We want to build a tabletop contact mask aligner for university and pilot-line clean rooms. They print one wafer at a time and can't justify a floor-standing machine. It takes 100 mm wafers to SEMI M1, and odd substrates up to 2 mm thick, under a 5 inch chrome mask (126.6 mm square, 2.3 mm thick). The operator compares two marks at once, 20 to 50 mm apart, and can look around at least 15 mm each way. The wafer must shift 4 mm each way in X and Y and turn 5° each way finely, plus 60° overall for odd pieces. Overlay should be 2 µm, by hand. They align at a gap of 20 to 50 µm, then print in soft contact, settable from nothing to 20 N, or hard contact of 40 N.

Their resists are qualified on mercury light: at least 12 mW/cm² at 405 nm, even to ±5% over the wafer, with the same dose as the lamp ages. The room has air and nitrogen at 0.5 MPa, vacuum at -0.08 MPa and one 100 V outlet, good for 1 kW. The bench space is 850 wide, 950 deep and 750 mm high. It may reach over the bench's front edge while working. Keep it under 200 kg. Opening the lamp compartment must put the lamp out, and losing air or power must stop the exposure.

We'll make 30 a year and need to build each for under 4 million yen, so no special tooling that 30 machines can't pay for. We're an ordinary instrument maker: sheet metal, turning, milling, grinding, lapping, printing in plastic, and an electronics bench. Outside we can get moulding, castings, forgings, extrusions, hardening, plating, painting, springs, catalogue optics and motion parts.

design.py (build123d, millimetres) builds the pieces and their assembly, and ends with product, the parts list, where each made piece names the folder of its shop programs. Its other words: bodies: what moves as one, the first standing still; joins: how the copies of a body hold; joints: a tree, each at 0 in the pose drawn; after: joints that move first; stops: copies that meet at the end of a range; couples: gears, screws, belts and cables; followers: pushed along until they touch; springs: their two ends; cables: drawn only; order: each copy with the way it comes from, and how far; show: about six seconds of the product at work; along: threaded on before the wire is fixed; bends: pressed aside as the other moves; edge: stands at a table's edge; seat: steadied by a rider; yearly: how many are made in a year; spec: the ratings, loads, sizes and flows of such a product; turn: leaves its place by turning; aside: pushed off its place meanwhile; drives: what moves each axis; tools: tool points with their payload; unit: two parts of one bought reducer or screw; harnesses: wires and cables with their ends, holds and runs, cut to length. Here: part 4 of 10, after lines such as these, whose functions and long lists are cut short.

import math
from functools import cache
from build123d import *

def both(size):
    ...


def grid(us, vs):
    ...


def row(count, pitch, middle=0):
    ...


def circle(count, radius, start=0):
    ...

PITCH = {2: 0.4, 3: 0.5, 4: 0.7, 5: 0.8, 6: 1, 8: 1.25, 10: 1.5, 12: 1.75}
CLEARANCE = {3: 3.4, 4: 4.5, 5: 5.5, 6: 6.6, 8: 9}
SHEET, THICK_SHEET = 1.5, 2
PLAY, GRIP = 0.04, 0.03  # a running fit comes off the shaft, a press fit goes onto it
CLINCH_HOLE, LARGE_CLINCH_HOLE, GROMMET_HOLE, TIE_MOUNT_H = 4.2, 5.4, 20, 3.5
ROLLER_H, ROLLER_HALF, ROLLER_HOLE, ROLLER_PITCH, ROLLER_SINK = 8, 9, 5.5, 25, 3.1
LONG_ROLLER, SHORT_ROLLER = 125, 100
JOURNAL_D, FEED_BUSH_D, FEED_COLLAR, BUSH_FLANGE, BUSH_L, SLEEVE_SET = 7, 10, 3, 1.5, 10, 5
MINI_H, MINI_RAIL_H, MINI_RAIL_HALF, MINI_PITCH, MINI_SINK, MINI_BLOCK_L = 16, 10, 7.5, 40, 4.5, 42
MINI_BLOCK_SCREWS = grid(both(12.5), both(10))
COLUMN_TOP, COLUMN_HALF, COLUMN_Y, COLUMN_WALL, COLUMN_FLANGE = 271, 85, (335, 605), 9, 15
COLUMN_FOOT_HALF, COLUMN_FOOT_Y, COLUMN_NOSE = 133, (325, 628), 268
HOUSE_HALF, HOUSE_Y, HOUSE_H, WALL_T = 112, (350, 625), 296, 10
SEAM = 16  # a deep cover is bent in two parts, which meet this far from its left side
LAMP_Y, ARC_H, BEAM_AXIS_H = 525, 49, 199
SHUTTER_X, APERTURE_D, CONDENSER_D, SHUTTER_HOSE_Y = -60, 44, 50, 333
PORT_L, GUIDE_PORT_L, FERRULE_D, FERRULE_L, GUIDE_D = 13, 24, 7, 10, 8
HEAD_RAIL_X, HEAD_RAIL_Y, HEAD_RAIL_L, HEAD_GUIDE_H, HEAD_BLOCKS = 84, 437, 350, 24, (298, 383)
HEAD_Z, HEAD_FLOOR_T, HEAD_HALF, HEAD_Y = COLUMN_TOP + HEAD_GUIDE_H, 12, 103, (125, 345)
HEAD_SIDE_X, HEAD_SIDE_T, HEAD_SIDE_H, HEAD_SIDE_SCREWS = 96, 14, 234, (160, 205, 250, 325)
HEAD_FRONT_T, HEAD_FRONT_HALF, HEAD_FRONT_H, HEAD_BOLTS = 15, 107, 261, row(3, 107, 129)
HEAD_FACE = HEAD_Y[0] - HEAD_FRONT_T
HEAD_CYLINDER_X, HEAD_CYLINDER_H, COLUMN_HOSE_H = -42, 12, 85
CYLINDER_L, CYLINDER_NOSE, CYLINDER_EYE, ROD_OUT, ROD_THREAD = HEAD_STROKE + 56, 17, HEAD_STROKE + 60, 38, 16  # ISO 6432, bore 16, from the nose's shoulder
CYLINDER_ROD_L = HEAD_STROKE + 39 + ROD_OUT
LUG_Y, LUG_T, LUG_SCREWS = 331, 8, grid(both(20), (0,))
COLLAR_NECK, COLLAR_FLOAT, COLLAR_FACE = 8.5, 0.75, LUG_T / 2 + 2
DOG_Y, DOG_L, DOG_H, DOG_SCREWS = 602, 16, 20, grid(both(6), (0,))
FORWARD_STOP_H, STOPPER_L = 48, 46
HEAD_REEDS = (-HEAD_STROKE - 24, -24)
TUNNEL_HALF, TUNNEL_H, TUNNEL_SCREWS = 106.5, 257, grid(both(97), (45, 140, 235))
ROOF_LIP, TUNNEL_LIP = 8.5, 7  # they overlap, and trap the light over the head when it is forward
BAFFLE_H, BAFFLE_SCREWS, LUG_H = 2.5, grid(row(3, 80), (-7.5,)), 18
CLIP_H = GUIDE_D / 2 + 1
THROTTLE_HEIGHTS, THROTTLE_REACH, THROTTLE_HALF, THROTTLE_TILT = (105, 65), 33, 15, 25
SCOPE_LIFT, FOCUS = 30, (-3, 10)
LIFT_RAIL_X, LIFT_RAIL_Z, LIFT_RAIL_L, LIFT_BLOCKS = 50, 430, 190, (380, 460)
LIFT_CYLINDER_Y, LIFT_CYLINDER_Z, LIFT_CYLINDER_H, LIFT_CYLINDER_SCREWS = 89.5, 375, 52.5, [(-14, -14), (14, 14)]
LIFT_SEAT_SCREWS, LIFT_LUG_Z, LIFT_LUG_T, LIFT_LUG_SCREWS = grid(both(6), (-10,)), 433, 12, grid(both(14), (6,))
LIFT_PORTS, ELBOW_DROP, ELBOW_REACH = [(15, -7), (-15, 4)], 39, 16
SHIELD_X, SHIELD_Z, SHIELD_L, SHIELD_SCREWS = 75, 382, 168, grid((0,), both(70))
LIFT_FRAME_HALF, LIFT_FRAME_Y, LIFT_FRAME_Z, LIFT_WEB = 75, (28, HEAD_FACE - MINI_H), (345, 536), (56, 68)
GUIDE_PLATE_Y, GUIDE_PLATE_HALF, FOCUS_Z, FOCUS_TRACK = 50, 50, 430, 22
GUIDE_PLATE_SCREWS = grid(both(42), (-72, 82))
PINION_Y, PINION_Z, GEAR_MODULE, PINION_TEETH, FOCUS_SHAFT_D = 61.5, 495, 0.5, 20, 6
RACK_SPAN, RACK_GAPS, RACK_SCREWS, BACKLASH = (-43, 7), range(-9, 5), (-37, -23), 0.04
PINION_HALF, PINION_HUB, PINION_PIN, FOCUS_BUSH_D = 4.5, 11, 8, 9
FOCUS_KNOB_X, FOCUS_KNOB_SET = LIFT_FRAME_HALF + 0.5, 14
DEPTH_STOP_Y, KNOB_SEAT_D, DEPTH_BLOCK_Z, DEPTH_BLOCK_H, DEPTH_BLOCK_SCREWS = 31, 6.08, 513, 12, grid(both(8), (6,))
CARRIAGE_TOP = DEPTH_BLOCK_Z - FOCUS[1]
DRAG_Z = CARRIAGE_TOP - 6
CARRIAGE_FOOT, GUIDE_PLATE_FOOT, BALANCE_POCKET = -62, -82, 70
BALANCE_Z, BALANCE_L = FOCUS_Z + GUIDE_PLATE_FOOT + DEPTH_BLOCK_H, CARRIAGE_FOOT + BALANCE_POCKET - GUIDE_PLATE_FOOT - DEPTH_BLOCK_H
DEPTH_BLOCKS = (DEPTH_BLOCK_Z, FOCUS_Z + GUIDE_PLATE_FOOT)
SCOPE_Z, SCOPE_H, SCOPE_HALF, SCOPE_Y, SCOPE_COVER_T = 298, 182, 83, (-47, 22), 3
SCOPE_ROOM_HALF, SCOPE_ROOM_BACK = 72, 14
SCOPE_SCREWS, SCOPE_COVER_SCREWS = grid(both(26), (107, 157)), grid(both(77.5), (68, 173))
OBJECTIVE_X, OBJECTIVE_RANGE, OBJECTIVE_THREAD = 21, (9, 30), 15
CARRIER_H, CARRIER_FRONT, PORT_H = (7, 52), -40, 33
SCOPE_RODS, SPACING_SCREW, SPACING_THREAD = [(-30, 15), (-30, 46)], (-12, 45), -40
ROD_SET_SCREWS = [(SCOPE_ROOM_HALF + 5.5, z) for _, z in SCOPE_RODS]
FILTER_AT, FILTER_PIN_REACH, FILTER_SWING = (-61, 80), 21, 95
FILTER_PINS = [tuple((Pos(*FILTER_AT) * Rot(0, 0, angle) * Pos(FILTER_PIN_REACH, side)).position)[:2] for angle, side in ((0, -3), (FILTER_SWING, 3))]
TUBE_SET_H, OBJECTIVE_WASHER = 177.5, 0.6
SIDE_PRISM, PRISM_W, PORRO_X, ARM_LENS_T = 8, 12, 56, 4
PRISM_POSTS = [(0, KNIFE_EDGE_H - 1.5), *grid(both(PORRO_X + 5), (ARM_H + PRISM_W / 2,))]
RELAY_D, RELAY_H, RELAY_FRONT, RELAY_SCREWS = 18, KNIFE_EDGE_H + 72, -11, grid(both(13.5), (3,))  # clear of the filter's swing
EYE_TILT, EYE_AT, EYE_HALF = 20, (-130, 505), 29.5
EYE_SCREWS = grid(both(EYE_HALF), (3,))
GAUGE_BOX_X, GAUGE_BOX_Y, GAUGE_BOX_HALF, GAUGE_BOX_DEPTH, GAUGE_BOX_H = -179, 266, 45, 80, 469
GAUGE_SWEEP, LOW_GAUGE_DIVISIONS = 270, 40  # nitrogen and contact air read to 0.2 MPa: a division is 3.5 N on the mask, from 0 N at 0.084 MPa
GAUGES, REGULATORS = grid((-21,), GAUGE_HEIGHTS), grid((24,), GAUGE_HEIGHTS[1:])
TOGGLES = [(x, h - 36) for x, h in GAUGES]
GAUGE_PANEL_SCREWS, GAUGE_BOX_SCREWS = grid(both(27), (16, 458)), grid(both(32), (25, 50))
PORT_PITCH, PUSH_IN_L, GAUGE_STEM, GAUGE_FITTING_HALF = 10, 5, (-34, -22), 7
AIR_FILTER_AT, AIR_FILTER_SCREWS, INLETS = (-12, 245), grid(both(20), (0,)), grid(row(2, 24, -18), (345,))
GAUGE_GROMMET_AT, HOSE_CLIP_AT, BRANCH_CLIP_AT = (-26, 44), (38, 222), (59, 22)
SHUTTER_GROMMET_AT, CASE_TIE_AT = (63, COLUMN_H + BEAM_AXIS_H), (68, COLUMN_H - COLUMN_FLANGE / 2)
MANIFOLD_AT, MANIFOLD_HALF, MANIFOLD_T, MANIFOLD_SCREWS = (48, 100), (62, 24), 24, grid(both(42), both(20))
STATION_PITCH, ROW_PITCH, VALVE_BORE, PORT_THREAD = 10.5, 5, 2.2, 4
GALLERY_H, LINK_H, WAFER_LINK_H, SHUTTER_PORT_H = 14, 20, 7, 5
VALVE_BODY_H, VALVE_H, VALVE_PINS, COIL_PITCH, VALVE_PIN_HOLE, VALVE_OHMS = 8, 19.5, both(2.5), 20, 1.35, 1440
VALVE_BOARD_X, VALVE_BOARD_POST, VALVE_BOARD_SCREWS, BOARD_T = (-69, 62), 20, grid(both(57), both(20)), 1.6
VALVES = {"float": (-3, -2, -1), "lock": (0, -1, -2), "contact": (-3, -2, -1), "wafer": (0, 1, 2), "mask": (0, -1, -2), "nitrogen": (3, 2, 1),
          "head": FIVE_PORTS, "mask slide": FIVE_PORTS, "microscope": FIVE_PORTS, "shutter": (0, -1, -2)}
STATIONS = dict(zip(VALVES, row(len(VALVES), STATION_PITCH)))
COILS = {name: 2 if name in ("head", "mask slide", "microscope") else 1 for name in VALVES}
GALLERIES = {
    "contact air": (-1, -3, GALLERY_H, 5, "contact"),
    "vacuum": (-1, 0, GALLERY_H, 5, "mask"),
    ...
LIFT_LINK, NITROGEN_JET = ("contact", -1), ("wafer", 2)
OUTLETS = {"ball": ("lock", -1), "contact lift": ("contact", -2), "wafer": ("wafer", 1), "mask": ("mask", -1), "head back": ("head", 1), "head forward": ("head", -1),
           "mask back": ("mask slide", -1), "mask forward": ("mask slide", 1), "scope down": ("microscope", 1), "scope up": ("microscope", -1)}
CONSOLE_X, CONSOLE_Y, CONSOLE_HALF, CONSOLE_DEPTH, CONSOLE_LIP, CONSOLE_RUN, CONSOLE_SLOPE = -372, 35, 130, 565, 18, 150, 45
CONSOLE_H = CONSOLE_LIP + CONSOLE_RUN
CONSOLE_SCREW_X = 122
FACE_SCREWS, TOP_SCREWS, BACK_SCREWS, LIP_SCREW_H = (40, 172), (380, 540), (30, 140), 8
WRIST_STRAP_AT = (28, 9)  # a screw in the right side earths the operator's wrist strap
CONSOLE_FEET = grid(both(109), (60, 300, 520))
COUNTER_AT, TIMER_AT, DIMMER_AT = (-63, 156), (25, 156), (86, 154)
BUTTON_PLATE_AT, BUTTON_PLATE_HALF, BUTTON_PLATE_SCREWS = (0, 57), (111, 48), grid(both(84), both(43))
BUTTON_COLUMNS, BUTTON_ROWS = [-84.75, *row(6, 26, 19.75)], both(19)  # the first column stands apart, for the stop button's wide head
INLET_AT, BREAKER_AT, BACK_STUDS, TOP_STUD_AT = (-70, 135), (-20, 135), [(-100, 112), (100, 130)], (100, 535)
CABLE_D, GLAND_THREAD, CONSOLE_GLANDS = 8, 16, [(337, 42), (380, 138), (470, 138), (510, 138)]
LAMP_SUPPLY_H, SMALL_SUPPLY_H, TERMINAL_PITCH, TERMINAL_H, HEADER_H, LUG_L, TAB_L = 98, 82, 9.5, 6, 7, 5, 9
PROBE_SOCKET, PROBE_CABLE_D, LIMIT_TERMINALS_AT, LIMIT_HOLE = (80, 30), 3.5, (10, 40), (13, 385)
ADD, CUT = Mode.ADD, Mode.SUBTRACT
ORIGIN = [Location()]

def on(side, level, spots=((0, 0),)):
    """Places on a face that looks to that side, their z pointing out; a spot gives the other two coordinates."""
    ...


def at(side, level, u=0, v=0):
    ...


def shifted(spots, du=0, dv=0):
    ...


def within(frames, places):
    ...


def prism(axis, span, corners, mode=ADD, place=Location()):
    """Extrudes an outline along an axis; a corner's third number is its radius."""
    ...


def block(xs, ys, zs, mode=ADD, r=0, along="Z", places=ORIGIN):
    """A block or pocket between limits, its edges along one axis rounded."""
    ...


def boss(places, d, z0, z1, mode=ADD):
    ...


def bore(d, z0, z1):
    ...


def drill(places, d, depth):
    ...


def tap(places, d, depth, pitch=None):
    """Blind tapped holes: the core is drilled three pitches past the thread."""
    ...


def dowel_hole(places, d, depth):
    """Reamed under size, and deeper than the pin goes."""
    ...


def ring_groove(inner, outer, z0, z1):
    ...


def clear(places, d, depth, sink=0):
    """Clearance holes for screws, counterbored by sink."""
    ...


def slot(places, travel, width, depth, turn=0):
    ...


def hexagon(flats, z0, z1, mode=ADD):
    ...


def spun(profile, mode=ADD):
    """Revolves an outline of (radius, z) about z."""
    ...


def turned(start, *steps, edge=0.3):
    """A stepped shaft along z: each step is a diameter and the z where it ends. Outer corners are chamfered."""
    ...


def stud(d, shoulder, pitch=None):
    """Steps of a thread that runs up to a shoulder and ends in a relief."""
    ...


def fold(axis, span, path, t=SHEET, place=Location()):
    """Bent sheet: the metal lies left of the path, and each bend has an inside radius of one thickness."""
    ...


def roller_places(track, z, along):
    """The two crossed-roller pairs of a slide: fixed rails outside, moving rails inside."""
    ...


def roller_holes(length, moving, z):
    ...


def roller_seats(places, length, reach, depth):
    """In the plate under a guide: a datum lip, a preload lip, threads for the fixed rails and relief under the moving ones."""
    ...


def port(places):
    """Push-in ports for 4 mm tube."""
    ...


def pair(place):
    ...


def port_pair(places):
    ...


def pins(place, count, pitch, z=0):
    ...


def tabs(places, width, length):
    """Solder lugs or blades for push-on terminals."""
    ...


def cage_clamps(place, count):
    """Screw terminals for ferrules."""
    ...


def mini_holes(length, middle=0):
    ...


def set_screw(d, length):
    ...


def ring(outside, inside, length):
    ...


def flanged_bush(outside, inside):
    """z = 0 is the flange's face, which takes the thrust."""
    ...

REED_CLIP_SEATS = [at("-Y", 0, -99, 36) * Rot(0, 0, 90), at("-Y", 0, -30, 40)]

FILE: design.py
def make_head_front():
    """Closes the drawer and carries the microscope; the origin is at the foot of its face."""
    with BuildPart() as part:
        block(both(HEAD_FRONT_HALF), (0, HEAD_FRONT_T), (0, HEAD_FRONT_H), r=5, along="Y")
        fillet(part.edges().group_by(Axis.Y)[0], 3)
        clear(on("-Y", 0, grid(both(HEAD_SIDE_X), HEAD_BOLTS)), 8, HEAD_FRONT_T)
        tap(on("-Y", 0, grid(both(LIFT_RAIL_X), mini_holes(LIFT_RAIL_L, LIFT_RAIL_Z - HEAD_Z))), 3, 8)
        tap(on("-Y", 0, shifted(LIFT_SEAT_SCREWS, 0, LIFT_CYLINDER_Z - HEAD_Z)), 5, 10)
        tap(within(on("-Y", 0, grid(both(SHIELD_X), (SHIELD_Z - HEAD_Z,))), on("+Z", 0, SHIELD_SCREWS)), 3, 8)
        tap(on("-X", -HEAD_FRONT_HALF, grid((9,), THROTTLE_HEIGHTS)), 5, 8)
        tap(REED_CLIP_SEATS, 3, 6)
    return part.part


def make_head_lug():
    """z = 0 is the floor's underside."""
    with BuildPart() as part:
        block(both(55), both(LUG_T / 2), (-LUG_H, 0))
        tap(on("+Z", 0, LUG_SCREWS), 4, 10)
        slot(on("-Y", -LUG_T / 2, [(HEAD_CYLINDER_X, HEAD_CYLINDER_H - HEAD_GUIDE_H - LUG_H / 2)]), LUG_H, COLLAR_NECK + 2 * COLLAR_FLOAT, LUG_T, 90)
    return part.part


def make_rod_collar():
    """Two of them, locked neck to neck on the cylinder's rod, push and pull the lug and let the rod find its own line."""
    with BuildPart() as part:
        turned(0, (COLLAR_NECK, (LUG_T + PLAY) / 2), (14, COLLAR_FACE))
        block(both(7), both(6), (0, COLLAR_FACE), Mode.INTERSECT)
        bore(6, 0, COLLAR_FACE)
    return part.part


def make_head_dog():
    with BuildPart() as part:
        block(both(12), both(DOG_L / 2), (0, DOG_H))
        clear(on("+Z", DOG_H, DOG_SCREWS), 5, DOG_H, 5)
    return part.part


HEAD_PORTS = [at("-Y", -10, 0, -7), at("+X", 10, 0, 7 - CYLINDER_L)]


def make_head_cylinder():
    """ISO 6432, bore 16; z = 0 is the shoulder of its nose. Its tail lies in the rear wall."""
    with BuildPart() as part:
        tail = -CYLINDER_L - CYLINDER_NOSE
        turned(tail, (16, -CYLINDER_L), (20, 18 - CYLINDER_L), (17.3, -14), (20, 0), (16, CYLINDER_NOSE))
        block((6, 8), both(8), (tail, -CYLINDER_L), CUT, places=[Rot(0, 0, 0), Rot(0, 0, 180)])
        drill(on("+X", 6, [(0, -CYLINDER_EYE)]), 6, 12)
        for z in HEAD_REEDS:
            boss(ORIGIN, 18.5, z - 3, z + 3)
            block(both(3), (8, 14), (z - 9, z + 9))
        bore(6.06, ROD_OUT - CYLINDER_ROD_L - 1, CYLINDER_NOSE)
        drill(HEAD_PORTS, 5, 4.5)
    return part.part


def make_stopper():
    with BuildPart() as part:
        turned(-STOPPER_L, (10, -5), (8, 0))
        hexagon(5, -STOPPER_L, 4 - STOPPER_L, CUT)
    return part.part

def tunnel_part(seam):
    """A side with the roof up to the seam; y = 0 is the lamp house's front wall."""
    half, front = TUNNEL_HALF, HEAD_Y[0] + 2 - HOUSE_Y[0]
    fold("Y", (front, -2 * SHEET), [(half, 0), (half, TUNNEL_H), (seam, TUNNEL_H)])
    block((seam, half - 3 * SHEET), (front, front + 3 * SHEET), (TUNNEL_H - SHEET, TUNNEL_H), CUT)
    fold("X", (seam, half - 4 * SHEET), [(front + 10, TUNNEL_H), (front, TUNNEL_H), (front, TUNNEL_H - TUNNEL_LIP)])
    fold("Z", (18, TUNNEL_H - TUNNEL_LIP - 2), [(half, -10), (half, 0), (half - 16, 0)])
    drill(on("+Y", 0, TUNNEL_SCREWS), CLINCH_HOLE, SHEET)


def make_tunnel():
    with BuildPart() as part:
        tunnel_part(SEAM - TUNNEL_HALF)
    return part.part


def make_tunnel_side():
    with BuildPart() as part:
        tunnel_part(TUNNEL_HALF - SEAM)
        mirror(about=Plane.YZ, mode=Mode.REPLACE)
        drill(on("-X", -TUNNEL_HALF, [(SHUTTER_HOSE_Y - HOUSE_Y[0], BEAM_AXIS_H - HEAD_GUIDE_H)]), GROMMET_HOLE, SHEET)
    return part.part


def make_light_baffle():
    """Shuts the tunnel from below while the head is forward; the origin is on the top edge of the column's nose."""
    with BuildPart() as part:
        front, rim, half, t = HEAD_Y[0] + 2 - COLUMN_NOSE, HEAD_GUIDE_H - 0.5, TUNNEL_HALF, THICK_SHEET
        fold("Y", (front, -3 * t), [(-half, rim), (-half, BAFFLE_H), (half, BAFFLE_H), (half, rim)], t)
        fold("X", both(half - 4 * t), [(0, 1 - COLUMN_FLANGE), (0, BAFFLE_H + t), (-10, BAFFLE_H + t)], t)
        clear(on("+Y", 0, BAFFLE_SCREWS), 4, t)
    return part.part


def make_guide_clip():
    with BuildPart() as part:
        block(both(5), both(5), (0, 2))
        boss([at("+Y", 0, 0, CLIP_H)], GUIDE_D + 1.6, -5, 5)
        drill([at("+Y", 5, 0, CLIP_H)], GUIDE_D, 10)
    return part.part


def make_throttle():
    """Needle valve on a stud; its two push-in ports look along its y."""
    with BuildPart() as part:
        turned(-6, (5, 0), (11, THROTTLE_REACH - 9), (16, THROTTLE_REACH + 8), (6, THROTTLE_REACH + 11), (12, THROTTLE_REACH + 17), edge=0.6)
        boss([at("+Y", 0, 0, THROTTLE_REACH)], 11, -THROTTLE_HALF, THROTTLE_HALF)
    return part.part


# Microscope


def make_lift_seat():
    """The origin is under the lift cylinder."""
    with BuildPart() as part:
        back = HEAD_FACE - LIFT_CYLINDER_Y
        block(both(20), (-20, back), (-20, 0))
        clear(on("-Y", -20, LIFT_SEAT_SCREWS), 5, 20 + back, 9)
        tap(on("+Z", 0, LIFT_CYLINDER_SCREWS), 5, 10)
        block((10.5, 25), both(4.5), (-20, 0), CUT, r=4, places=[Pos(0, y) * Rot(0, 0, 180 * (x < 0)) for x, y in LIFT_PORTS])
    return part.part


def make_elbow():
    """Long push-in elbow; the tube leaves toward -x."""
    with BuildPart() as part:
        turned(-3, (5, 0), (8, ELBOW_DROP))
        boss([at("-X", 0, 0, ELBOW_DROP)], 11, -5, ELBOW_REACH)
    return part.part


def make_guide_shield():
    """Closes the gap beside a lift guide."""
    with BuildPart() as part:
        block(both(4), both(SHIELD_L / 2), (0, MINI_H - 1), r=1)
        clear(on("+Z", MINI_H - 1, SHIELD_SCREWS), 3, MINI_H, 5)
    return part.part


LIFT_REED = at("-Z", 5, -22.5, 15) * Rot(0, 0, 90)


def make_lift_cylinder():
    """Compact cylinder, bore 25."""
    with BuildPart() as part:
        block(both(20), both(20), (0, LIFT_CYLINDER_H), r=3)
        block(both(2.5), both(3), (-42, 0), places=[LIFT_REED])
        bore(25, 6, 14 + SCOPE_LIFT)
        bore(12.06, 6, LIFT_CYLINDER_H)
        drill(on("-Z", 0, LIFT_PORTS), 5, 4.5)
        clear(on("+Z", LIFT_CYLINDER_H, LIFT_CYLINDER_SCREWS), 5, LIFT_CYLINDER_H, 6)
    return part.part


def make_lift_piston():
    with BuildPart() as part:
        top = LIFT_LUG_Z - LIFT_CYLINDER_Z
        turned(6, (24.94, 14), (12, top))
        bore(6, top - 12, top)
    return part.part


def make_lift_lug():
    with BuildPart() as part:
        front = LIFT_WEB[1] - LIFT_CYLINDER_Y
        block(both(20), (front, 9), (0, LIFT_LUG_T))
        clear(on("+Z", LIFT_LUG_T), 6, LIFT_LUG_T, 6)
        tap(on("-Y", front, LIFT_LUG_SCREWS), 4, 10)
    return part.part


def make_lift_frame():
    """Rises by air and carries the focus slide; z = 0 is the pinion's axis."""
    with BuildPart() as part:
        (front, back), (low, high) = LIFT_FRAME_Y, [z - PINION_Z for z in LIFT_FRAME_Z]
        block(both(LIFT_FRAME_HALF), LIFT_FRAME_Y, (low, high), r=2)
        block(both(GUIDE_PLATE_HALF + 1), (front, LIFT_WEB[0]), (low, high), CUT)
        block(both(22), (LIFT_WEB[1], back), (low - 10, LIFT_LUG_Z + 22 - PINION_Z), CUT, r=8.5, along="Y")
        block(both(7), (front, LIFT_WEB[0] + 2), (RACK_SPAN[0] - 9, 22), CUT, r=4.5, along="Y")
        block((-7, PINION_HUB + 2), (front, PINION_Y + 7), both(10), CUT, r=4.5, along="Y")
        ends = on("+X", LIFT_FRAME_HALF, [(PINION_Y, 0)]) + on("-X", -LIFT_FRAME_HALF, [(PINION_Y, 0)])
        drill(ends, FOCUS_BUSH_D, LIFT_FRAME_HALF)
        drill(ends, FOCUS_BUSH_D + 3, BUSH_FLANGE)
        blocks = [(x + dx, z + dz - PINION_Z) for x, z in grid(both(LIFT_RAIL_X), LIFT_BLOCKS) for dx, dz in MINI_BLOCK_SCREWS]
        clear(on("-Y", front, blocks), 3, back - front, back - front - 26)
        clear(on("-Y", LIFT_WEB[0], shifted(LIFT_LUG_SCREWS, 0, LIFT_LUG_Z - PINION_Z)), 4, LIFT_WEB[1] - LIFT_WEB[0], 4.5)
        tap(on("-Y", LIFT_WEB[0], shifted(GUIDE_PLATE_SCREWS, 0, FOCUS_Z - PINION_Z)), 6, 12)
    return part.part


def focus_guides(z):
    return within([at("-Y", GUIDE_PLATE_Y, 0, z)], roller_places(FOCUS_TRACK, 0, "Y"))


def make_guide_plate():
    """z = 0 is the middle of the focus guides."""
    with BuildPart() as part:
        thick, pinion = LIFT_WEB[0] - GUIDE_PLATE_Y, PINION_Z - FOCUS_Z
        block(both(GUIDE_PLATE_HALF), (GUIDE_PLATE_Y, LIFT_WEB[0]), (GUIDE_PLATE_FOOT, 96))
        block(both(5.5), (GUIDE_PLATE_Y, LIFT_WEB[0]), (pinion + RACK_SPAN[0] - 8, pinion + 19), CUT, r=2.5, along="Y")
        roller_seats(focus_guides(0), SHORT_ROLLER, 66, thick)
        clear(on("-Y", GUIDE_PLATE_Y, GUIDE_PLATE_SCREWS), 6, thick)
        for z in DEPTH_BLOCKS:
            drill(on("-Y", GUIDE_PLATE_Y, shifted(DEPTH_BLOCK_SCREWS, 0, z - FOCUS_Z)), 3, thick)
    return part.part


def make_focus_carriage():
    with BuildPart() as part:
        front, back, pinion = SCOPE_Y[1], GUIDE_PLATE_Y - ROLLER_H, PINION_Z - FOCUS_Z
        block(both(33), (front, back), (CARRIAGE_FOOT, CARRIAGE_TOP - FOCUS_Z))
        drill(on("-Z", CARRIAGE_FOOT, [(0, DEPTH_STOP_Y)]), 12, BALANCE_POCKET)
        block((-12, 0.5), both(100), (ROLLER_H, ROLLER_H + 0.5), CUT, places=focus_guides(0))
        clear(within(focus_guides(0), roller_holes(SHORT_ROLLER, True, GUIDE_PLATE_Y - front)), 4, back - front, 5)
        clear(on("-Y", front, shifted(grid((0,), RACK_SCREWS), 0, pinion)), 3, back - front, 5)
        tap(on("-Y", front, shifted(SCOPE_SCREWS, 0, SCOPE_Z - FOCUS_Z)), 5, 13)
        tap(on("+Z", CARRIAGE_TOP - FOCUS_Z, [(0, DEPTH_STOP_Y)]), 6, 18)
        drill(on("-Y", front, [(0, DRAG_Z - FOCUS_Z)]), 4, DEPTH_STOP_Y - front)
    return part.part


def make_balance_spring():
    """Carries the microscope's weight, so that the knobs' friction holds the focus."""
    return ring(11, 8.6, BALANCE_L)


def make_rack():
    """The origin is on the pitch line, beside the pinion's axis."""
    with BuildPart() as part:
        module, back = GEAR_MODULE, GUIDE_PLATE_Y - ROLLER_H - PINION_Y + GEAR_MODULE * PINION_TEETH / 2
        pitch, flank = math.pi * module, math.tan(math.radians(20))
        mouth, root = pitch / 4 + BACKLASH / 2 + module * flank, pitch / 4 + BACKLASH / 2 - 1.25 * module * flank
        gap = [(module, -mouth), (-1.25 * module, -root), (-1.25 * module, root), (module, mouth)]
        teeth = [corner for k in RACK_GAPS for corner in shifted(gap, 0, k * pitch)]
        prism("X", both(4), [(back, RACK_SPAN[0]), (module, RACK_SPAN[0]), *teeth, (module, RACK_SPAN[1] + 0.5), (back, RACK_SPAN[1] + 0.5)])
        tap(on("-Y", back, grid((0,), RACK_SCREWS)), 3, 7)
    return part.part


def make_pinion():
    with BuildPart() as part:
        pressure, radius = math.radians(20), GEAR_MODULE * PINION_TEETH / 2
        base, tip, root = radius * math.cos(pressure), radius + GEAR_MODULE, radius - 1.25 * GEAR_MODULE

        def flank(r, middle, side):
            roll = math.acos(min(base / r, 1))
            return polar(r, middle + side * (90 / PINION_TEETH + math.degrees(math.tan(pressure) - pressure - math.tan(roll) + roll)))

        with BuildSketch():
            with BuildLine():
                for k in range(PINION_TEETH):
                    middle, following = 360 * k / PINION_TEETH, 360 * (k + 1) / PINION_TEETH
                    for side in both(1):
                        Line(flank(root, middle, side), flank(base, middle, side))
                        ThreePointArc(*[flank(r, middle, side) for r in (base, radius, tip)])
                    Line(flank(tip, middle, -1), flank(tip, middle, 1))
                    Line(flank(root, middle, 1), flank(root, following, -1))
            make_face()
        extrude(amount=PINION_HALF, both=True)
        boss(ORIGIN, 8.6, PINION_HALF, PINION_HUB)
        bore(FOCUS_SHAFT_D, -PINION_HALF, PINION_HUB)
        drill(on("-Y", -5, [(0, PINION_PIN)]), 2, 10)
    return part.part


def make_focus_shaft():
    with BuildPart() as part:
        half = FOCUS_KNOB_X + FOCUS_KNOB_SET + 6
        turned(-half, (FOCUS_SHAFT_D - PLAY, half))
        drill(on("-Y", -5, [(0, PINION_PIN)]), 2, 10)
        for z in both(FOCUS_KNOB_X + FOCUS_KNOB_SET):
            block(both(3), (-3, -2.5), (z - 3.5, z + 3.5), CUT)
    return part.part


def make_focus_bush():
    return flanged_bush(FOCUS_BUSH_D, FOCUS_SHAFT_D)


def make_focus_collar():
    with BuildPart() as part:
        turned(0, (38, 6), edge=0.5)
        bore(19.92, 0, 6)
    return part.part


def make_focus_knob():
    with BuildPart() as part:
        turned(0, (20, 8), (33, 21), (27, 29), edge=1)
        bore(FOCUS_SHAFT_D, 0, FOCUS_KNOB_SET + 8)
        drill(on("-Y", -17, [(0, FOCUS_KNOB_SET)]), 4, 17)
    return part.part


def make_depth_block():
    """One guides the depth stop, on whose axis the origin lies; the other seats the balance spring."""
    with BuildPart() as part:
        back = GUIDE_PLATE_Y - DEPTH_STOP_Y
        block(both(12), (-8, back), (0, DEPTH_BLOCK_H))
        bore(6.3, 0, DEPTH_BLOCK_H)
        clear(on("-Y", -8, DEPTH_BLOCK_SCREWS), 3, back + 8, 7)
    return part.part


def make_depth_stop():
    """Its shoulder, z = 0, lands on the depth block before an objective can touch the mask."""
    with BuildPart() as part:
        turned(-40, (6, 0), (9, 20), (KNOB_SEAT_D, 34))
    return part.part


def make_depth_knob():
    with BuildPart() as part:
        turned(0, (18, 9), (37, 25), edge=2)
        drill(on("+Z", 25, circle(12, 20.5)), 6, 16)
        bore(6, 0, 15)
    return part.part


def make_scope_body():
    """The origin is between the objectives, in its underside."""
    with BuildPart() as part:
        front, back = SCOPE_Y
        block(both(SCOPE_HALF), SCOPE_Y, (0, SCOPE_H), r=5, along="Y")
        block(both(SCOPE_ROOM_HALF), (front, SCOPE_ROOM_BACK), (CARRIER_H[0] - 1, SCOPE_H - 12), CUT, r=8.5, along="Y")
        slot(on("-Z", 0), 2 * OBJECTIVE_RANGE[1], 17.1, CARRIER_H[0])
        bore(20, SCOPE_H - 13, SCOPE_H)
        bore(25.1, SCOPE_H - 10, SCOPE_H)
        bore(34.05, SCOPE_H - 8, SCOPE_H)
        drill(on("-Y", front, [(0, TUBE_SET_H)]), 4, -front)
        clear(on("-Y", front, [(0, TUBE_SET_H)]), 4, 18)
        clear(on("-Y", SCOPE_ROOM_BACK, SCOPE_SCREWS), 5, back - SCOPE_ROOM_BACK, 3)
        tap(on("-Y", front, SCOPE_COVER_SCREWS), 3, 7)
        drill(on("+X", SCOPE_HALF, SCOPE_RODS), 6, 2 * SCOPE_HALF)
        drill(on("-Y", front, ROD_SET_SCREWS), 4, SCOPE_RODS[0][0] - front)
        drill(on("+X", SCOPE_HALF, [SPACING_SCREW]), 5, 2 * SCOPE_HALF)
        drill(on("-Y", SCOPE_ROOM_BACK, [*PRISM_POSTS, FILTER_AT]), 5, back - SCOPE_ROOM_BACK)
        drill(on("-Y", SCOPE_ROOM_BACK, shifted(RELAY_SCREWS, 0, RELAY_H)), 3, back - SCOPE_ROOM_BACK)
        dowel_hole(on("-Y", SCOPE_ROOM_BACK, FILTER_PINS), 3, back - SCOPE_ROOM_BACK)
    return part.part


def make_scope_cover():
    with BuildPart() as part:
        block(both(SCOPE_HALF), (-SCOPE_COVER_T, 0), (0, SCOPE_H), r=5, along="Y")
        fillet(part.edges().group_by(Axis.Y)[0], 1.5)
        slot(on("-Y", -SCOPE_COVER_T, [(0, PORT_H)]), 2 * OBJECTIVE_RANGE[1], 15, SCOPE_COVER_T)
        clear(on("-Y", -SCOPE_COVER_T, SCOPE_COVER_SCREWS), 3, SCOPE_COVER_T)
        drill(on("-Y", -SCOPE_COVER_T, [FILTER_AT]), 5, SCOPE_COVER_T)
    return part.part


def make_objective_carrier():
    """Light comes in from the front, and a splitter cube turns it down through the objective."""
    with BuildPart() as part:
        low, high = CARRIER_H
        half = OBJECTIVE_RANGE[0] - 0.25
        block(both(half), (CARRIER_FRONT, 10), CARRIER_H)
        bore(7, low, high)
        tap(on("-Z", low), OBJECTIVE_THREAD, 6, 0.75)
        drill(on("+X", half, SCOPE_RODS), 6, 2 * half)
        drill(on("+X", half, [SPACING_SCREW]), 5, 2 * half)
        drill(on("-Y", CARRIER_FRONT, [(0, PORT_H)]), 7, -CARRIER_FRONT)
        tap(on("-Y", CARRIER_FRONT, [(0, PORT_H)]), 10, 7.5, 0.75)
        block(both(5.5), (-4, 10), (PORT_H - 5.5, PORT_H + 5.5), CUT, r=2.5, along="Y")
    return part.part


def make_objective():
    with BuildPart() as part:
        turned(-28, (12, -24), (17, 0), (OBJECTIVE_THREAD, 4.5))
        bore(8, -28, -27.5)
    return part.part


def make_guide_port():
    with BuildPart() as part:
        turned(-6, *stud(10, 0, 0.75), (12, 11), (17.5, GUIDE_PORT_L))
        bore(FERRULE_D + 0.05, -6, GUIDE_PORT_L)
        drill(on("+X", 9, [(0, 18)]), 3, 9)
    return part.part


def make_spacing_screw():
    """z = 0 is the body's side."""
    with BuildPart() as part:
        wall = SCOPE_ROOM_HALF - SCOPE_HALF
        turned(1 - SCOPE_HALF, (3.8, 4 - SCOPE_HALF), (5, SPACING_THREAD), (5 - PLAY, 0), (11, 9))
        ring_groove(2, 3, wall - 0.8, wall - 0.05)  # DIN 6799 4
    return part.part


def make_side_prism():
    with BuildPart() as part:
        half = SIDE_PRISM / 2
        prism("Y", both(half), [(-half, 0), (half, 0), (half, SIDE_PRISM)])
    return part.part


def make_porro_prism():
    """The beam enters at the origin, and leaves one width higher."""
    with BuildPart() as part:
        half, bevel = PRISM_W / 2, 0.5
        prism("Y", both(half), [(0, bevel - half), (bevel, bevel - half), (PRISM_W, half), (bevel, 3 * half - bevel), (0, 3 * half - bevel)])
    return part.part


def make_dividing_prism():
    """Its knife edge, at the origin, lies in the image and splits the field between the two objectives."""
    with BuildPart() as part:
        prism("Y", both(PRISM_W / 2), [(-4.5, -4.5), (4.5, -4.5), (0, 0)])
    return part.part


def make_relay_holder():
    """z = 0 is the lens's seat."""
    with BuildPart() as part:
        block(both(17), (RELAY_FRONT, SCOPE_ROOM_BACK), (-1, 7))
        bore(RELAY_D - 2, -1, 0)
        bore(RELAY_D + 0.1, 0, 7)
        clear(on("-Y", RELAY_FRONT, RELAY_SCREWS), 3, SCOPE_ROOM_BACK - RELAY_FRONT)
    return part.part


def make_prism_post():
    with BuildPart() as part:
        turned(-5, (5 + GRIP, 0), (8, SCOPE_ROOM_BACK - PRISM_W / 2))
    return part.part


def make_filter_shaft():
    """z = 0 is the body's inner back wall."""
    with BuildPart() as part:
        cover = SCOPE_ROOM_BACK - SCOPE_Y[0]
        turned(-5, (5 - PLAY, 0.05), (6 + GRIP, SCOPE_ROOM_BACK + 11), (8, cover - 0.05), (5 - PLAY, cover + 13))
    return part.part


def make_filter_paddle():
    with BuildPart() as part:
        reach = -FILTER_AT[0]
        upper = [(reach + 11, 1.5, 0), (5, 1.5, 3.2), (5, 5, 0), (-5, 5, 0)]
        prism("Y", both(11), upper + [(x, -z, r) for x, z, r in upper[::-1]])
        drill(on("+Y", 11), 6, 22)
        drill(on("+Z", 1.5, [(reach, 0)]), 16, 3)
    return part.part


def make_green_filter():
    """A film, too thin to shift the focus."""
    with BuildPart() as part:
        boss(ORIGIN, 20, 0, 0.1)
    return part.part


def make_filter_knob():
    with BuildPart() as part:
        turned(0, (15, 3), (12, 15), edge=0.6)
        bore(5, 0, 11)
        bore(8, 14, 15)
        drill(on("-X", -6, [(0, 6.5)]), 3, 6)
    return part.part


EYE_PLACE = Pos(0, EYE_AT[0], EYE_AT[1] - SCOPE_Z - SCOPE_H) * Rot(90 - EYE_TILT, 0, 0)


def make_prism_dome():
    """The binocular tube's foot; z = 0 is the body's top."""
    with BuildPart() as part:
        boss([Pos(0, -8)], 58, 0, 42)
        fillet(part.edges().sort_by(Axis.Z)[-1], 24)
        low, high = [(EYE_PLACE * Pos(0, y, -42)).position for y in (-9, 15)]
        prism("X", both(24), [(low.Y, low.Z), (-12, low.Z), (-12, high.Z), (high.Y, high.Z)])
        block(both(34), (-9, 15), (-45, -42), r=3, places=[EYE_PLACE])
        clear(within([EYE_PLACE], on("-Z", -45, EYE_SCREWS)), 3, 3)
        boss(ORIGIN, 34, -7.5, 0)
        bore(26, -7.5, 0)
    return part.part


def make_binocular_box():
    """z = 0 is its face."""
    with BuildPart() as part:
        block(both(66), both(23), (-42, 0), r=9)
        fillet(part.edges().group_by(Axis.Z)[-1], 3)
        block(both(0.5), both(23), (-1, 0), CUT)
        eyes = on("+Z", 0, grid(both(EYE_HALF), (0,)))
        boss(eyes, 27, 0, 24)
        boss(eyes, 23.2, 0, 24, CUT)
        boss([at("-X", -60, -10, -30)], 4, 0, 20)
        drill(on("-Z", -42, EYE_SCREWS), 3, 7)
    return part.part


def make_eyepiece():
    with BuildPart() as part:
        turned(-18, (23.17, 0), (28, 10), (23, 17), edge=1)
        bore(16, 14, 17)
    return part.part


# Gauge box; the origin is at the foot of its panel's face


def make_gauge_case():
    with BuildPart() as part:
        half, depth, bend, top = GAUGE_BOX_HALF, GAUGE_BOX_DEPTH, 2 * SHEET, GAUGE_BOX_H - SHEET
        fold("Z", (bend, top), [(half, SHEET + bend), (half, depth), (-half, depth), (-half, SHEET + bend)])
        for height in {h for _, h in GAUGE_PANEL_SCREWS}:
            fold("Z", (height - 7, height + 7), [(half - 24, SHEET), (half, SHEET), (half, 10)])
            fold("Z", (height - 7, height + 7), [(-half, 10), (-half, SHEET), (24 - half, SHEET)])
        fold("Y", (12, depth - 12), [(half - 20, 0), (half, 0), (half, 10)])
        fold("Y", (12, depth - 12), [(-half, 10), (-half, 0), (20 - half, 0)])
        drill(on("-Y", SHEET, GAUGE_PANEL_SCREWS), CLINCH_HOLE, SHEET)
        clear(on("+Z", SHEET, GAUGE_BOX_SCREWS), 4, SHEET)
        drill(on("+Y", depth, shifted(AIR_FILTER_SCREWS, *AIR_FILTER_AT)) + on("+X", half, [HOSE_CLIP_AT, BRANCH_CLIP_AT]), CLINCH_HOLE, SHEET)
        drill(on("+Y", depth, [*INLETS, AIR_FILTER_AT]), 14.2, SHEET)
        drill(on("+Y", depth, [GAUGE_GROMMET_AT]) + on("+X", half, [SHUTTER_GROMMET_AT]), GROMMET_HOLE, SHEET)
        manifold = on("+X", half, [MANIFOLD_AT])
        block(both(52), both(15), (-SHEET, 0), CUT, r=3, places=manifold)
        clear(within(manifold, on("+Z", 0, MANIFOLD_SCREWS)), 3, SHEET)
        clear(on("+X", half, [CASE_TIE_AT]), 4, SHEET)
    return part.part


def make_case_spacer():
    """Ties the tall gauge case to the column, whose cast side it is faced to suit."""
    with BuildPart() as part:
        length = -HOUSE_HALF - GAUGE_BOX_X - GAUGE_BOX_HALF
        turned(0, (14, length))
        bore(CLEARANCE[4], 0, length)
    return part.part


def make_gauge_panel():
    with BuildPart() as part:
        fold("X", both(GAUGE_BOX_HALF), [(GAUGE_BOX_DEPTH, GAUGE_BOX_H), (0, GAUGE_BOX_H), (0, 0.5)])
        for spots, d in ((GAUGES, 37.2), (REGULATORS, 25.2), (TOGGLES, 6.2), (GAUGE_PANEL_SCREWS, CLEARANCE[3])):
            drill(on("-Y", 0, spots), d, SHEET)
    return part.part


def make_gauge():
    with BuildPart() as part:
        turned(GAUGE_STEM[0], (10, GAUGE_STEM[1]), (37, 0), (42, 7), edge=0.8)
        bore(36, 3, 7)
    return part.part


def gauge_dial(divisions):
    with BuildPart() as part:
        boss(ORIGIN, 36, 3, 4)
        boss(ORIGIN, 1.5, 4, 6)
        block(both(0.15), (14.5, 16.5), (3.8, 4), CUT, places=[Rot(0, 0, angle) for angle in row(divisions + 1, GAUGE_SWEEP / divisions)])
        block(both(0.3), (13, 16.5), (3.8, 4), CUT, places=[Rot(0, 0, angle) for angle in row(11, GAUGE_SWEEP / 10)])
    return part.part


def make_gauge_hand():
    with BuildPart() as part:
        boss(ORIGIN, 4, 4.2, 6)
        prism("Z", (4.8, 5.3), [(6, -1), (6, 1), (-14, 0.3), (-14, -0.3)])
        bore(1.5, 4, 6)
    return part.part


REGULATOR_PORTS = dict(zip(("out", "branch", "gauge", "in"), on("-Z", -36, circle(4, 9))))
TOGGLE_PORTS = dict(zip(("in", "out"), pair(at("-Z", -26))))


def make_regulator():
    with BuildPart() as part:
        turned(-36, (29, -SHEET), (25, 5), (24, 26), edge=0.7)
        drill(on("+Z", 26, circle(12, 13)), 3.5, 17)
        port(list(REGULATOR_PORTS.values()))
    return part.part


def make_toggle_valve():
    with BuildPart() as part:
        turned(-26, (15, -SHEET), (6, 6))
        block(both(10), both(5), (-26, -16), r=2)
        port(list(TOGGLE_PORTS.values()))
        boss([Pos(0, -1.5, 3) * Rot(-14, 0, 0)], 2.5, 0, 13)
    return part.part


def make_gauge_fitting():
    """Screws onto a gauge's stem; z = 0 is the stem's end."""
    with BuildPart() as part:
        hexagon(14, -GAUGE_FITTING_HALF, 2)
        bore(10, -GAUGE_FITTING_HALF, 0)
        port([Pos(0, 0, 2)])
    return part.part


def make_gauge_y():
    """Takes the line in and out past a gauge; z = 0 is the stem's end."""
    with BuildPart() as part:
        hexagon(14, -GAUGE_FITTING_HALF, 0)
        block(both(10), both(5), (0, GAUGE_FITTING_HALF), r=4)
        bore(10, -GAUGE_FITTING_HALF, 0)
        port_pair([Pos(0, 0, GAUGE_FITTING_HALF)])
    return part.part


MOUTHS = {name: at("+X" if side > 0 else "-X", side * MANIFOLD_HALF[0], k * ROW_PITCH, height) for name, (side, k, height, _, _) in GALLERIES.items()}
MOUTHS |= {name: at("-Z", 0, STATIONS[station], k * ROW_PITCH) for name, (station, k) in OUTLETS.items()}
MOUTHS["lift link"], LIFT_LINK_DEPTH = at("+Y", MANIFOLD_HALF[1], STATIONS[LIFT_LINK[0]], WAFER_LINK_H), MANIFOLD_HALF[1] - LIFT_LINK[1] * ROW_PITCH
JET_SEAT = Pos(STATIONS[NITROGEN_JET[0]], NITROGEN_JET[1] * ROW_PITCH, MANIFOLD_T)
VALVE_SEATS = {name: Pos(STATIONS[name], rows[len(rows) // 2] * ROW_PITCH, MANIFOLD_T) * Rot(0, 0, 180 * (rows[0] > rows[-1])) for name, rows in VALVES.items()}


def valve_seats(ways):
    return [seat for name, seat in VALVE_SEATS.items() if len(VALVES[name]) == ways]


def coil_pins(coils, z):
    return on("+Z", z, grid(VALVE_PINS, row(coils, COIL_PITCH)))


def valve_screws(ways, z):
    return on("+Z", z, grid((0,), both((ways + 1) * ROW_PITCH / 2)))


def gallery_depth(name):
    side, *_, last = GALLERIES[name]
    return MANIFOLD_HALF[0] - side * STATIONS[last] + VALVE_BORE


def port_depth(station, port_row):
    """A port goes down to the gallery or cross bore under it, or else right through."""
    under = [height for side, k, height, _, last in GALLERIES.values() if k == port_row and side * (STATIONS[station] - STATIONS[last]) >= 0]
    return MANIFOLD_T - (WAFER_LINK_H if (station, port_row) == LIFT_LINK else max(under, default=0))


def make_manifold():
    with BuildPart() as part:
        block(both(MANIFOLD_HALF[0]), both(MANIFOLD_HALF[1]), (0, MANIFOLD_T))
        for name, rows in VALVES.items():
            for k in rows:
                drill([Pos(STATIONS[name], k * ROW_PITCH, MANIFOLD_T)], VALVE_BORE, port_depth(name, k))
            tap(within([VALVE_SEATS[name]], valve_screws(len(rows), 0)), 2, 4.5)
        tap([MOUTHS[name] for name in OUTLETS], 5, PORT_THREAD)
        tap(on("-Z", 0, MANIFOLD_SCREWS) + on("+Z", MANIFOLD_T, VALVE_BOARD_SCREWS), 3, 5.5)
        for name, (*_, thread, _) in GALLERIES.items():
            drill([MOUTHS[name]], thread - PITCH[thread], gallery_depth(name))
            tap([MOUTHS[name]], thread, PORT_THREAD)
        drill([MOUTHS["lift link"]], 3 - PITCH[3], LIFT_LINK_DEPTH)
        tap([MOUTHS["lift link"], JET_SEAT], 3, PORT_THREAD)
    return part.part


@cache
def solenoid_valve(ways, coils=1):
    """For a sub-base, with its gasket; the coil's pins stand up for a circuit board."""
    with BuildPart() as part:
        block(both(5), both((ways + 2) * ROW_PITCH / 2), (0, VALVE_BODY_H), r=1)
        block(both(5), both(3 + 4.5 * coils), (VALVE_BODY_H, VALVE_H), r=1.5)
        boss(coil_pins(coils, VALVE_H), 0.7, 0, 3.5)
        drill(on("-Z", 0, grid((0,), row(ways, ROW_PITCH))), VALVE_BORE, 3)
        drill(valve_screws(ways, VALVE_BODY_H), 2.2, VALVE_BODY_H)
    return part.part


def make_silencer():
    with BuildPart() as part:
        spun([(0, -3), (2.5, -3), (2.5, 0), (3.2, 0), (3.2, 3), (2.4, 12), (0, 12)])
        hexagon(7, 0, 3)
        bore(2.5, -3, 10)
    return part.part


def make_link_plug():
    with BuildPart() as part:
        turned(-3, (3, 0), (5, 2))
        hexagon(1.5, 0, 2, CUT)
    return part.part


def make_nitrogen_jet():
    with BuildPart() as part:
        add(set_screw(3, 3))
        bore(0.3, -3, 0)
    return part.part


def pin_sockets(z):
    return [seat * pin for name, seat in VALVE_SEATS.items() for pin in coil_pins(COILS[name], z - MANIFOLD_T)]


def make_pin_socket():
    """z = 0 is the board's underside."""
    with BuildPart() as part:
        turned(-0.4, (1.7, 0), (1.3, 3.6), edge=0)
        bore(0.7, -0.4, 3.3)  # with its spring fingers
    return part.part


def make_valve_board():
    """Brings all the coils to one socket. It plugs onto their pins, and pulls off to bare the valves' screws."""
    with BuildPart() as part:
        block(VALVE_BOARD_X, both(MANIFOLD_HALF[1]), (0, BOARD_T))
        drill(on("+Z", BOARD_T, VALVE_BOARD_SCREWS), 3.2, BOARD_T)
        drill(pin_sockets(BOARD_T), VALVE_PIN_HOLE, BOARD_T)
    return part.part


def make_air_filter():
    """Push-in for 6 mm tube; the outlet goes through the wall behind it."""
    with BuildPart() as part:
        block(both(25), both(8), (0, 2))
        block(both(13), both(12), (0, 28), r=2)
        boss([at("+Y", 0, 0, 15)], 23, 0, 55)
        boss(ORIGIN, 12, 28, 38)
        drill([Pos(0, 0, 38)], 6, 14)
        port([at("-Z", 0)])
        clear(on("+Z", 2, AIR_FILTER_SCREWS), 3, 2)
    return part.part


def make_bulkhead_union():
    """Push-in for 6 mm tube outside and 4 mm inside."""
    with BuildPart() as part:
        turned(-17, (14, 15))
        hexagon(17, 0, 4)
        bore(2.5, -17, 15)
        drill([at("+Z", 15)], 6, 14)
        drill([at("-Z", -17)], 4, 12)
    return part.part


# Console; the origin is at the foot of its front lip

CONSOLE_FACE = Pos(0, 0, CONSOLE_LIP) * Rot(CONSOLE_SLOPE, 0, 0)


def on_face(spots, level=0):
    return within([CONSOLE_FACE], on("+Z", level, spots))


def console_cover_screws(xs, level=0):
    lip = on("-Y", -level, grid(xs, (LIP_SCREW_H,)))
    return lip + on_face(grid(xs, FACE_SCREWS), level) + on("+Z", CONSOLE_H + level, grid(xs, TOP_SCREWS))


def side_nuts(x):
    """Where cover and back are screwed to a side's folded edges."""
    return console_cover_screws((x,), -SHEET) + on("+Y", CONSOLE_DEPTH - SHEET, grid((x,), BACK_SCREWS))

def console_side(left):
    """A flat side with its edges folded in."""
    with BuildPart() as part:
        half, inset, flange = CONSOLE_HALF, 3 * SHEET, 15
        back, top = CONSOLE_DEPTH - inset, CONSOLE_H - inset
        knee = inset * math.tan(math.radians(CONSOLE_SLOPE / 2))
        prism("X", (half - SHEET, half), [(inset, 2 * SHEET), (back, 2 * SHEET), (back, top), (CONSOLE_RUN + knee, top), (inset, CONSOLE_LIP - knee)])
        under_cover = [(half, -inset - 2), (half, -SHEET), (half - flange, -SHEET)]
        fold("Y", (3.5, CONSOLE_LIP - 4), under_cover, place=at("-Y", 0))
        fold("Y", (12, 200), under_cover, place=CONSOLE_FACE)
        fold("Y", (CONSOLE_RUN + 10, back - 4), under_cover, place=Pos(0, 0, CONSOLE_H))
        fold("Y", (8 - top, -10), under_cover, place=at("+Y", CONSOLE_DEPTH))
        fold("Y", (20, back - 10), [(half - 28, 0), (half, 0), (half, 6)])
        drill(side_nuts(CONSOLE_SCREW_X), CLINCH_HOLE, SHEET)
        clear(on("+Z", SHEET, [spot for spot in CONSOLE_FEET if spot[0] > 0]), 4, SHEET)
        if left:
            mirror(about=Plane.YZ, mode=Mode.REPLACE)
        else:
            drill(on("+X", half, CONSOLE_GLANDS), GLAND_THREAD + 0.2, SHEET)
            drill(on("+X", half, [WRIST_STRAP_AT]), CLINCH_HOLE, SHEET)
    return part.part


def make_right_console_side():
    return console_side(False)


def make_left_console_side():
    return console_side(True)


def make_console_cover():
    with BuildPart() as part:
        fold("X", both(CONSOLE_HALF), [(CONSOLE_DEPTH, CONSOLE_H), (CONSOLE_RUN, CONSOLE_H), (0, CONSOLE_LIP), (0, 0.5)])
        clear(console_cover_screws(both(CONSOLE_SCREW_X)), 3, SHEET)
        block(both(34), both(34), (-SHEET, 0), CUT, places=on_face([COUNTER_AT]))  # DIN 43700, 72 square
        block(both(22.5), both(22.5), (-SHEET, 0), CUT, places=on_face([TIMER_AT]))  # DIN 43700, 48 square
        block(both(102), both(36), (-SHEET, 0), CUT, r=3, places=on_face([BUTTON_PLATE_AT]))
        drill(on_face([DIMMER_AT]), 9.2, SHEET)
        drill(on("+Z", CONSOLE_H, [TOP_STUD_AT]), 4, SHEET)
        drill(on("+Z", CONSOLE_H, [LIMIT_HOLE]), 10, SHEET)
        drill(on_face(shifted(BUTTON_PLATE_SCREWS, *BUTTON_PLATE_AT)), CLINCH_HOLE, SHEET)
    return part.part


def make_button_plate():
    with BuildPart() as part:
        block(both(BUTTON_PLATE_HALF[0]), both(BUTTON_PLATE_HALF[1]), (0, SHEET), r=2)
        drill(on("+Z", SHEET, grid(BUTTON_COLUMNS, BUTTON_ROWS)), 16.2, SHEET)
        clear(on("+Z", SHEET, BUTTON_PLATE_SCREWS), 3, SHEET)
    return part.part


def make_console_back():
    with BuildPart() as part:
        block(both(CONSOLE_HALF), (-SHEET, 0), (0.5, CONSOLE_H - SHEET - 0.3))
        clear(on("+Y", 0, grid(both(CONSOLE_SCREW_X), BACK_SCREWS)), 3, SHEET)
        slot(on("+Y", 0, grid(row(17, 10), (65,))), 60, 4, SHEET, 90)
        block(both(16.1), both(12.1), (-SHEET, 0), CUT, places=on("+Y", 0, [INLET_AT, BREAKER_AT]))
        drill(on("+Y", 0, BACK_STUDS), 4, SHEET)
    return part.part


def panel_unit(half, front, rim, depth):
    """A case through a rectangular hole, between its bezel and its clips."""
    x, y = half
    block(both(x + rim), both(y + rim), (0, front), r=1.5)
    block(both(x), both(y), (-depth, 0))
    block(both(x + 1), both(5), (-SHEET - 5, -SHEET))


COUNTER_TERMINALS, SENSOR_TERMINALS, TIMER_TERMINALS = at("-Z", -62, -8, -24), at("-Z", -62, 22, -24), at("-Z", -64)


def make_light_counter():
    with BuildPart() as part:
        panel_unit((33.9, 33.9), 2.5, 2.1, 62)
        block((-31, 5), (3, 15), (1.7, 2.5), CUT, r=1)
        block(both(4), both(2), (2.5, 3.5), places=on("+Z", 0, grid(row(3, 12, -12), (-7,)) + grid(row(2, 10, 22), (7, 20))))
        boss(on("+Z", 0, grid((0,), both(31))), 4, 2.5, 3.5)
        cage_clamps(COUNTER_TERMINALS, 4)
        cage_clamps(SENSOR_TERMINALS, 2)
    return part.part


def make_timer():
    with BuildPart() as part:
        panel_unit((22.4, 22.4), 5, 1.6, 64)
        block(both(18), (-6, 19), (4.4, 5), CUT, r=1.5)
        block(both(3), both(4), (5, 6), r=1, places=on("+Z", 0, grid(row(4, 8, 4), (-14,))))
        boss([Pos(-18, -17)], 5, 5, 6)
        cage_clamps(TIMER_TERMINALS, 4)
    return part.part


DIMMER_LUGS, SWITCH_LUGS = at("-Z", -16), at("-Z", -26)


def make_dimmer():
    with BuildPart() as part:
        turned(-16, (24, -SHEET), (9, 3.5), (6, 13))
        tabs(pins(DIMMER_LUGS, 3, 4), 2.8, LUG_L)
    return part.part


def make_dimmer_knob():
    with BuildPart() as part:
        turned(0.5, (26, 3.5), (22, 16), edge=1)
        drill(on("+Z", 16, circle(16, 11.7)), 2.5, 11)
        bore(15, 0, 4)
        bore(5.98, 0, 13)
    return part.part


@cache
def switch_body(width, lugs=3):
    """A 16 mm panel switch; its lugs are common, contact and lamp."""
    with BuildPart() as part:
        turned(-26, (14.5, -9), (16, 0))
        block(both(width / 2), both(9), (0, 7), r=1)
        tabs(pins(SWITCH_LUGS, lugs, 4), 2.8, LUG_L)
    return part.part


@cache
def switch_cap(width):
    with BuildPart() as part:
        block(both(width / 2 - 2.5), both(6.8), (7, 10), r=1)
        fillet(part.edges().group_by(Axis.Z)[-1], 0.6)
    return part.part


def make_stop_body():
    """Emergency stop on a yellow collar, with the same lugs as the other switches."""
    with BuildPart() as part:
        turned(-26, (14.5, -9), (16, 0), (36, 2), (20, 9))
        tabs(pins(SWITCH_LUGS, 3, 4), 2.8, LUG_L)
    return part.part


def make_stop_head():
    """Latches when it is struck, and is turned to let it out."""
    with BuildPart() as part:
        turned(9, (16, 14), (29, 24), edge=1)
    return part.part


def make_selector_knob():
    with BuildPart() as part:
        turned(7, (15, 10))
        block(both(8), both(2), (10, 18), r=1.5, places=[Rot(0, 0, 45)])
    return part.part


INLET_TABS, EARTH_TAB, BREAKER_TABS = at("-Z", -26, 0, 5), at("-Z", -26, 0, -6), on("-Z", -30, grid((0,), both(6)))


def make_mains_inlet():
    """IEC 60320 C20."""
    with BuildPart() as part:
        panel_unit((16, 12), 3, 2, 26)
        block(both(14.5), both(10.5), (-17, 3), CUT, r=3)
        block(both(2.5), both(1), (-17, -3), places=on("+Z", 0, [(-6.5, 4), (6.5, 4), (0, -4)]))
        tabs([*pins(INLET_TABS, 2, 13), EARTH_TAB], 6.3, TAB_L)
    return part.part


def make_breaker():
    with BuildPart() as part:
        panel_unit((16, 12), 3, 2, 30)
        prism("Y", both(9), [(-12, 3), (12, 3), (12, 8), (0, 5), (-12, 4.5)])
        tabs([pin for place in BREAKER_TABS for pin in pins(place, 2, 13)], 6.3, TAB_L)
    return part.part
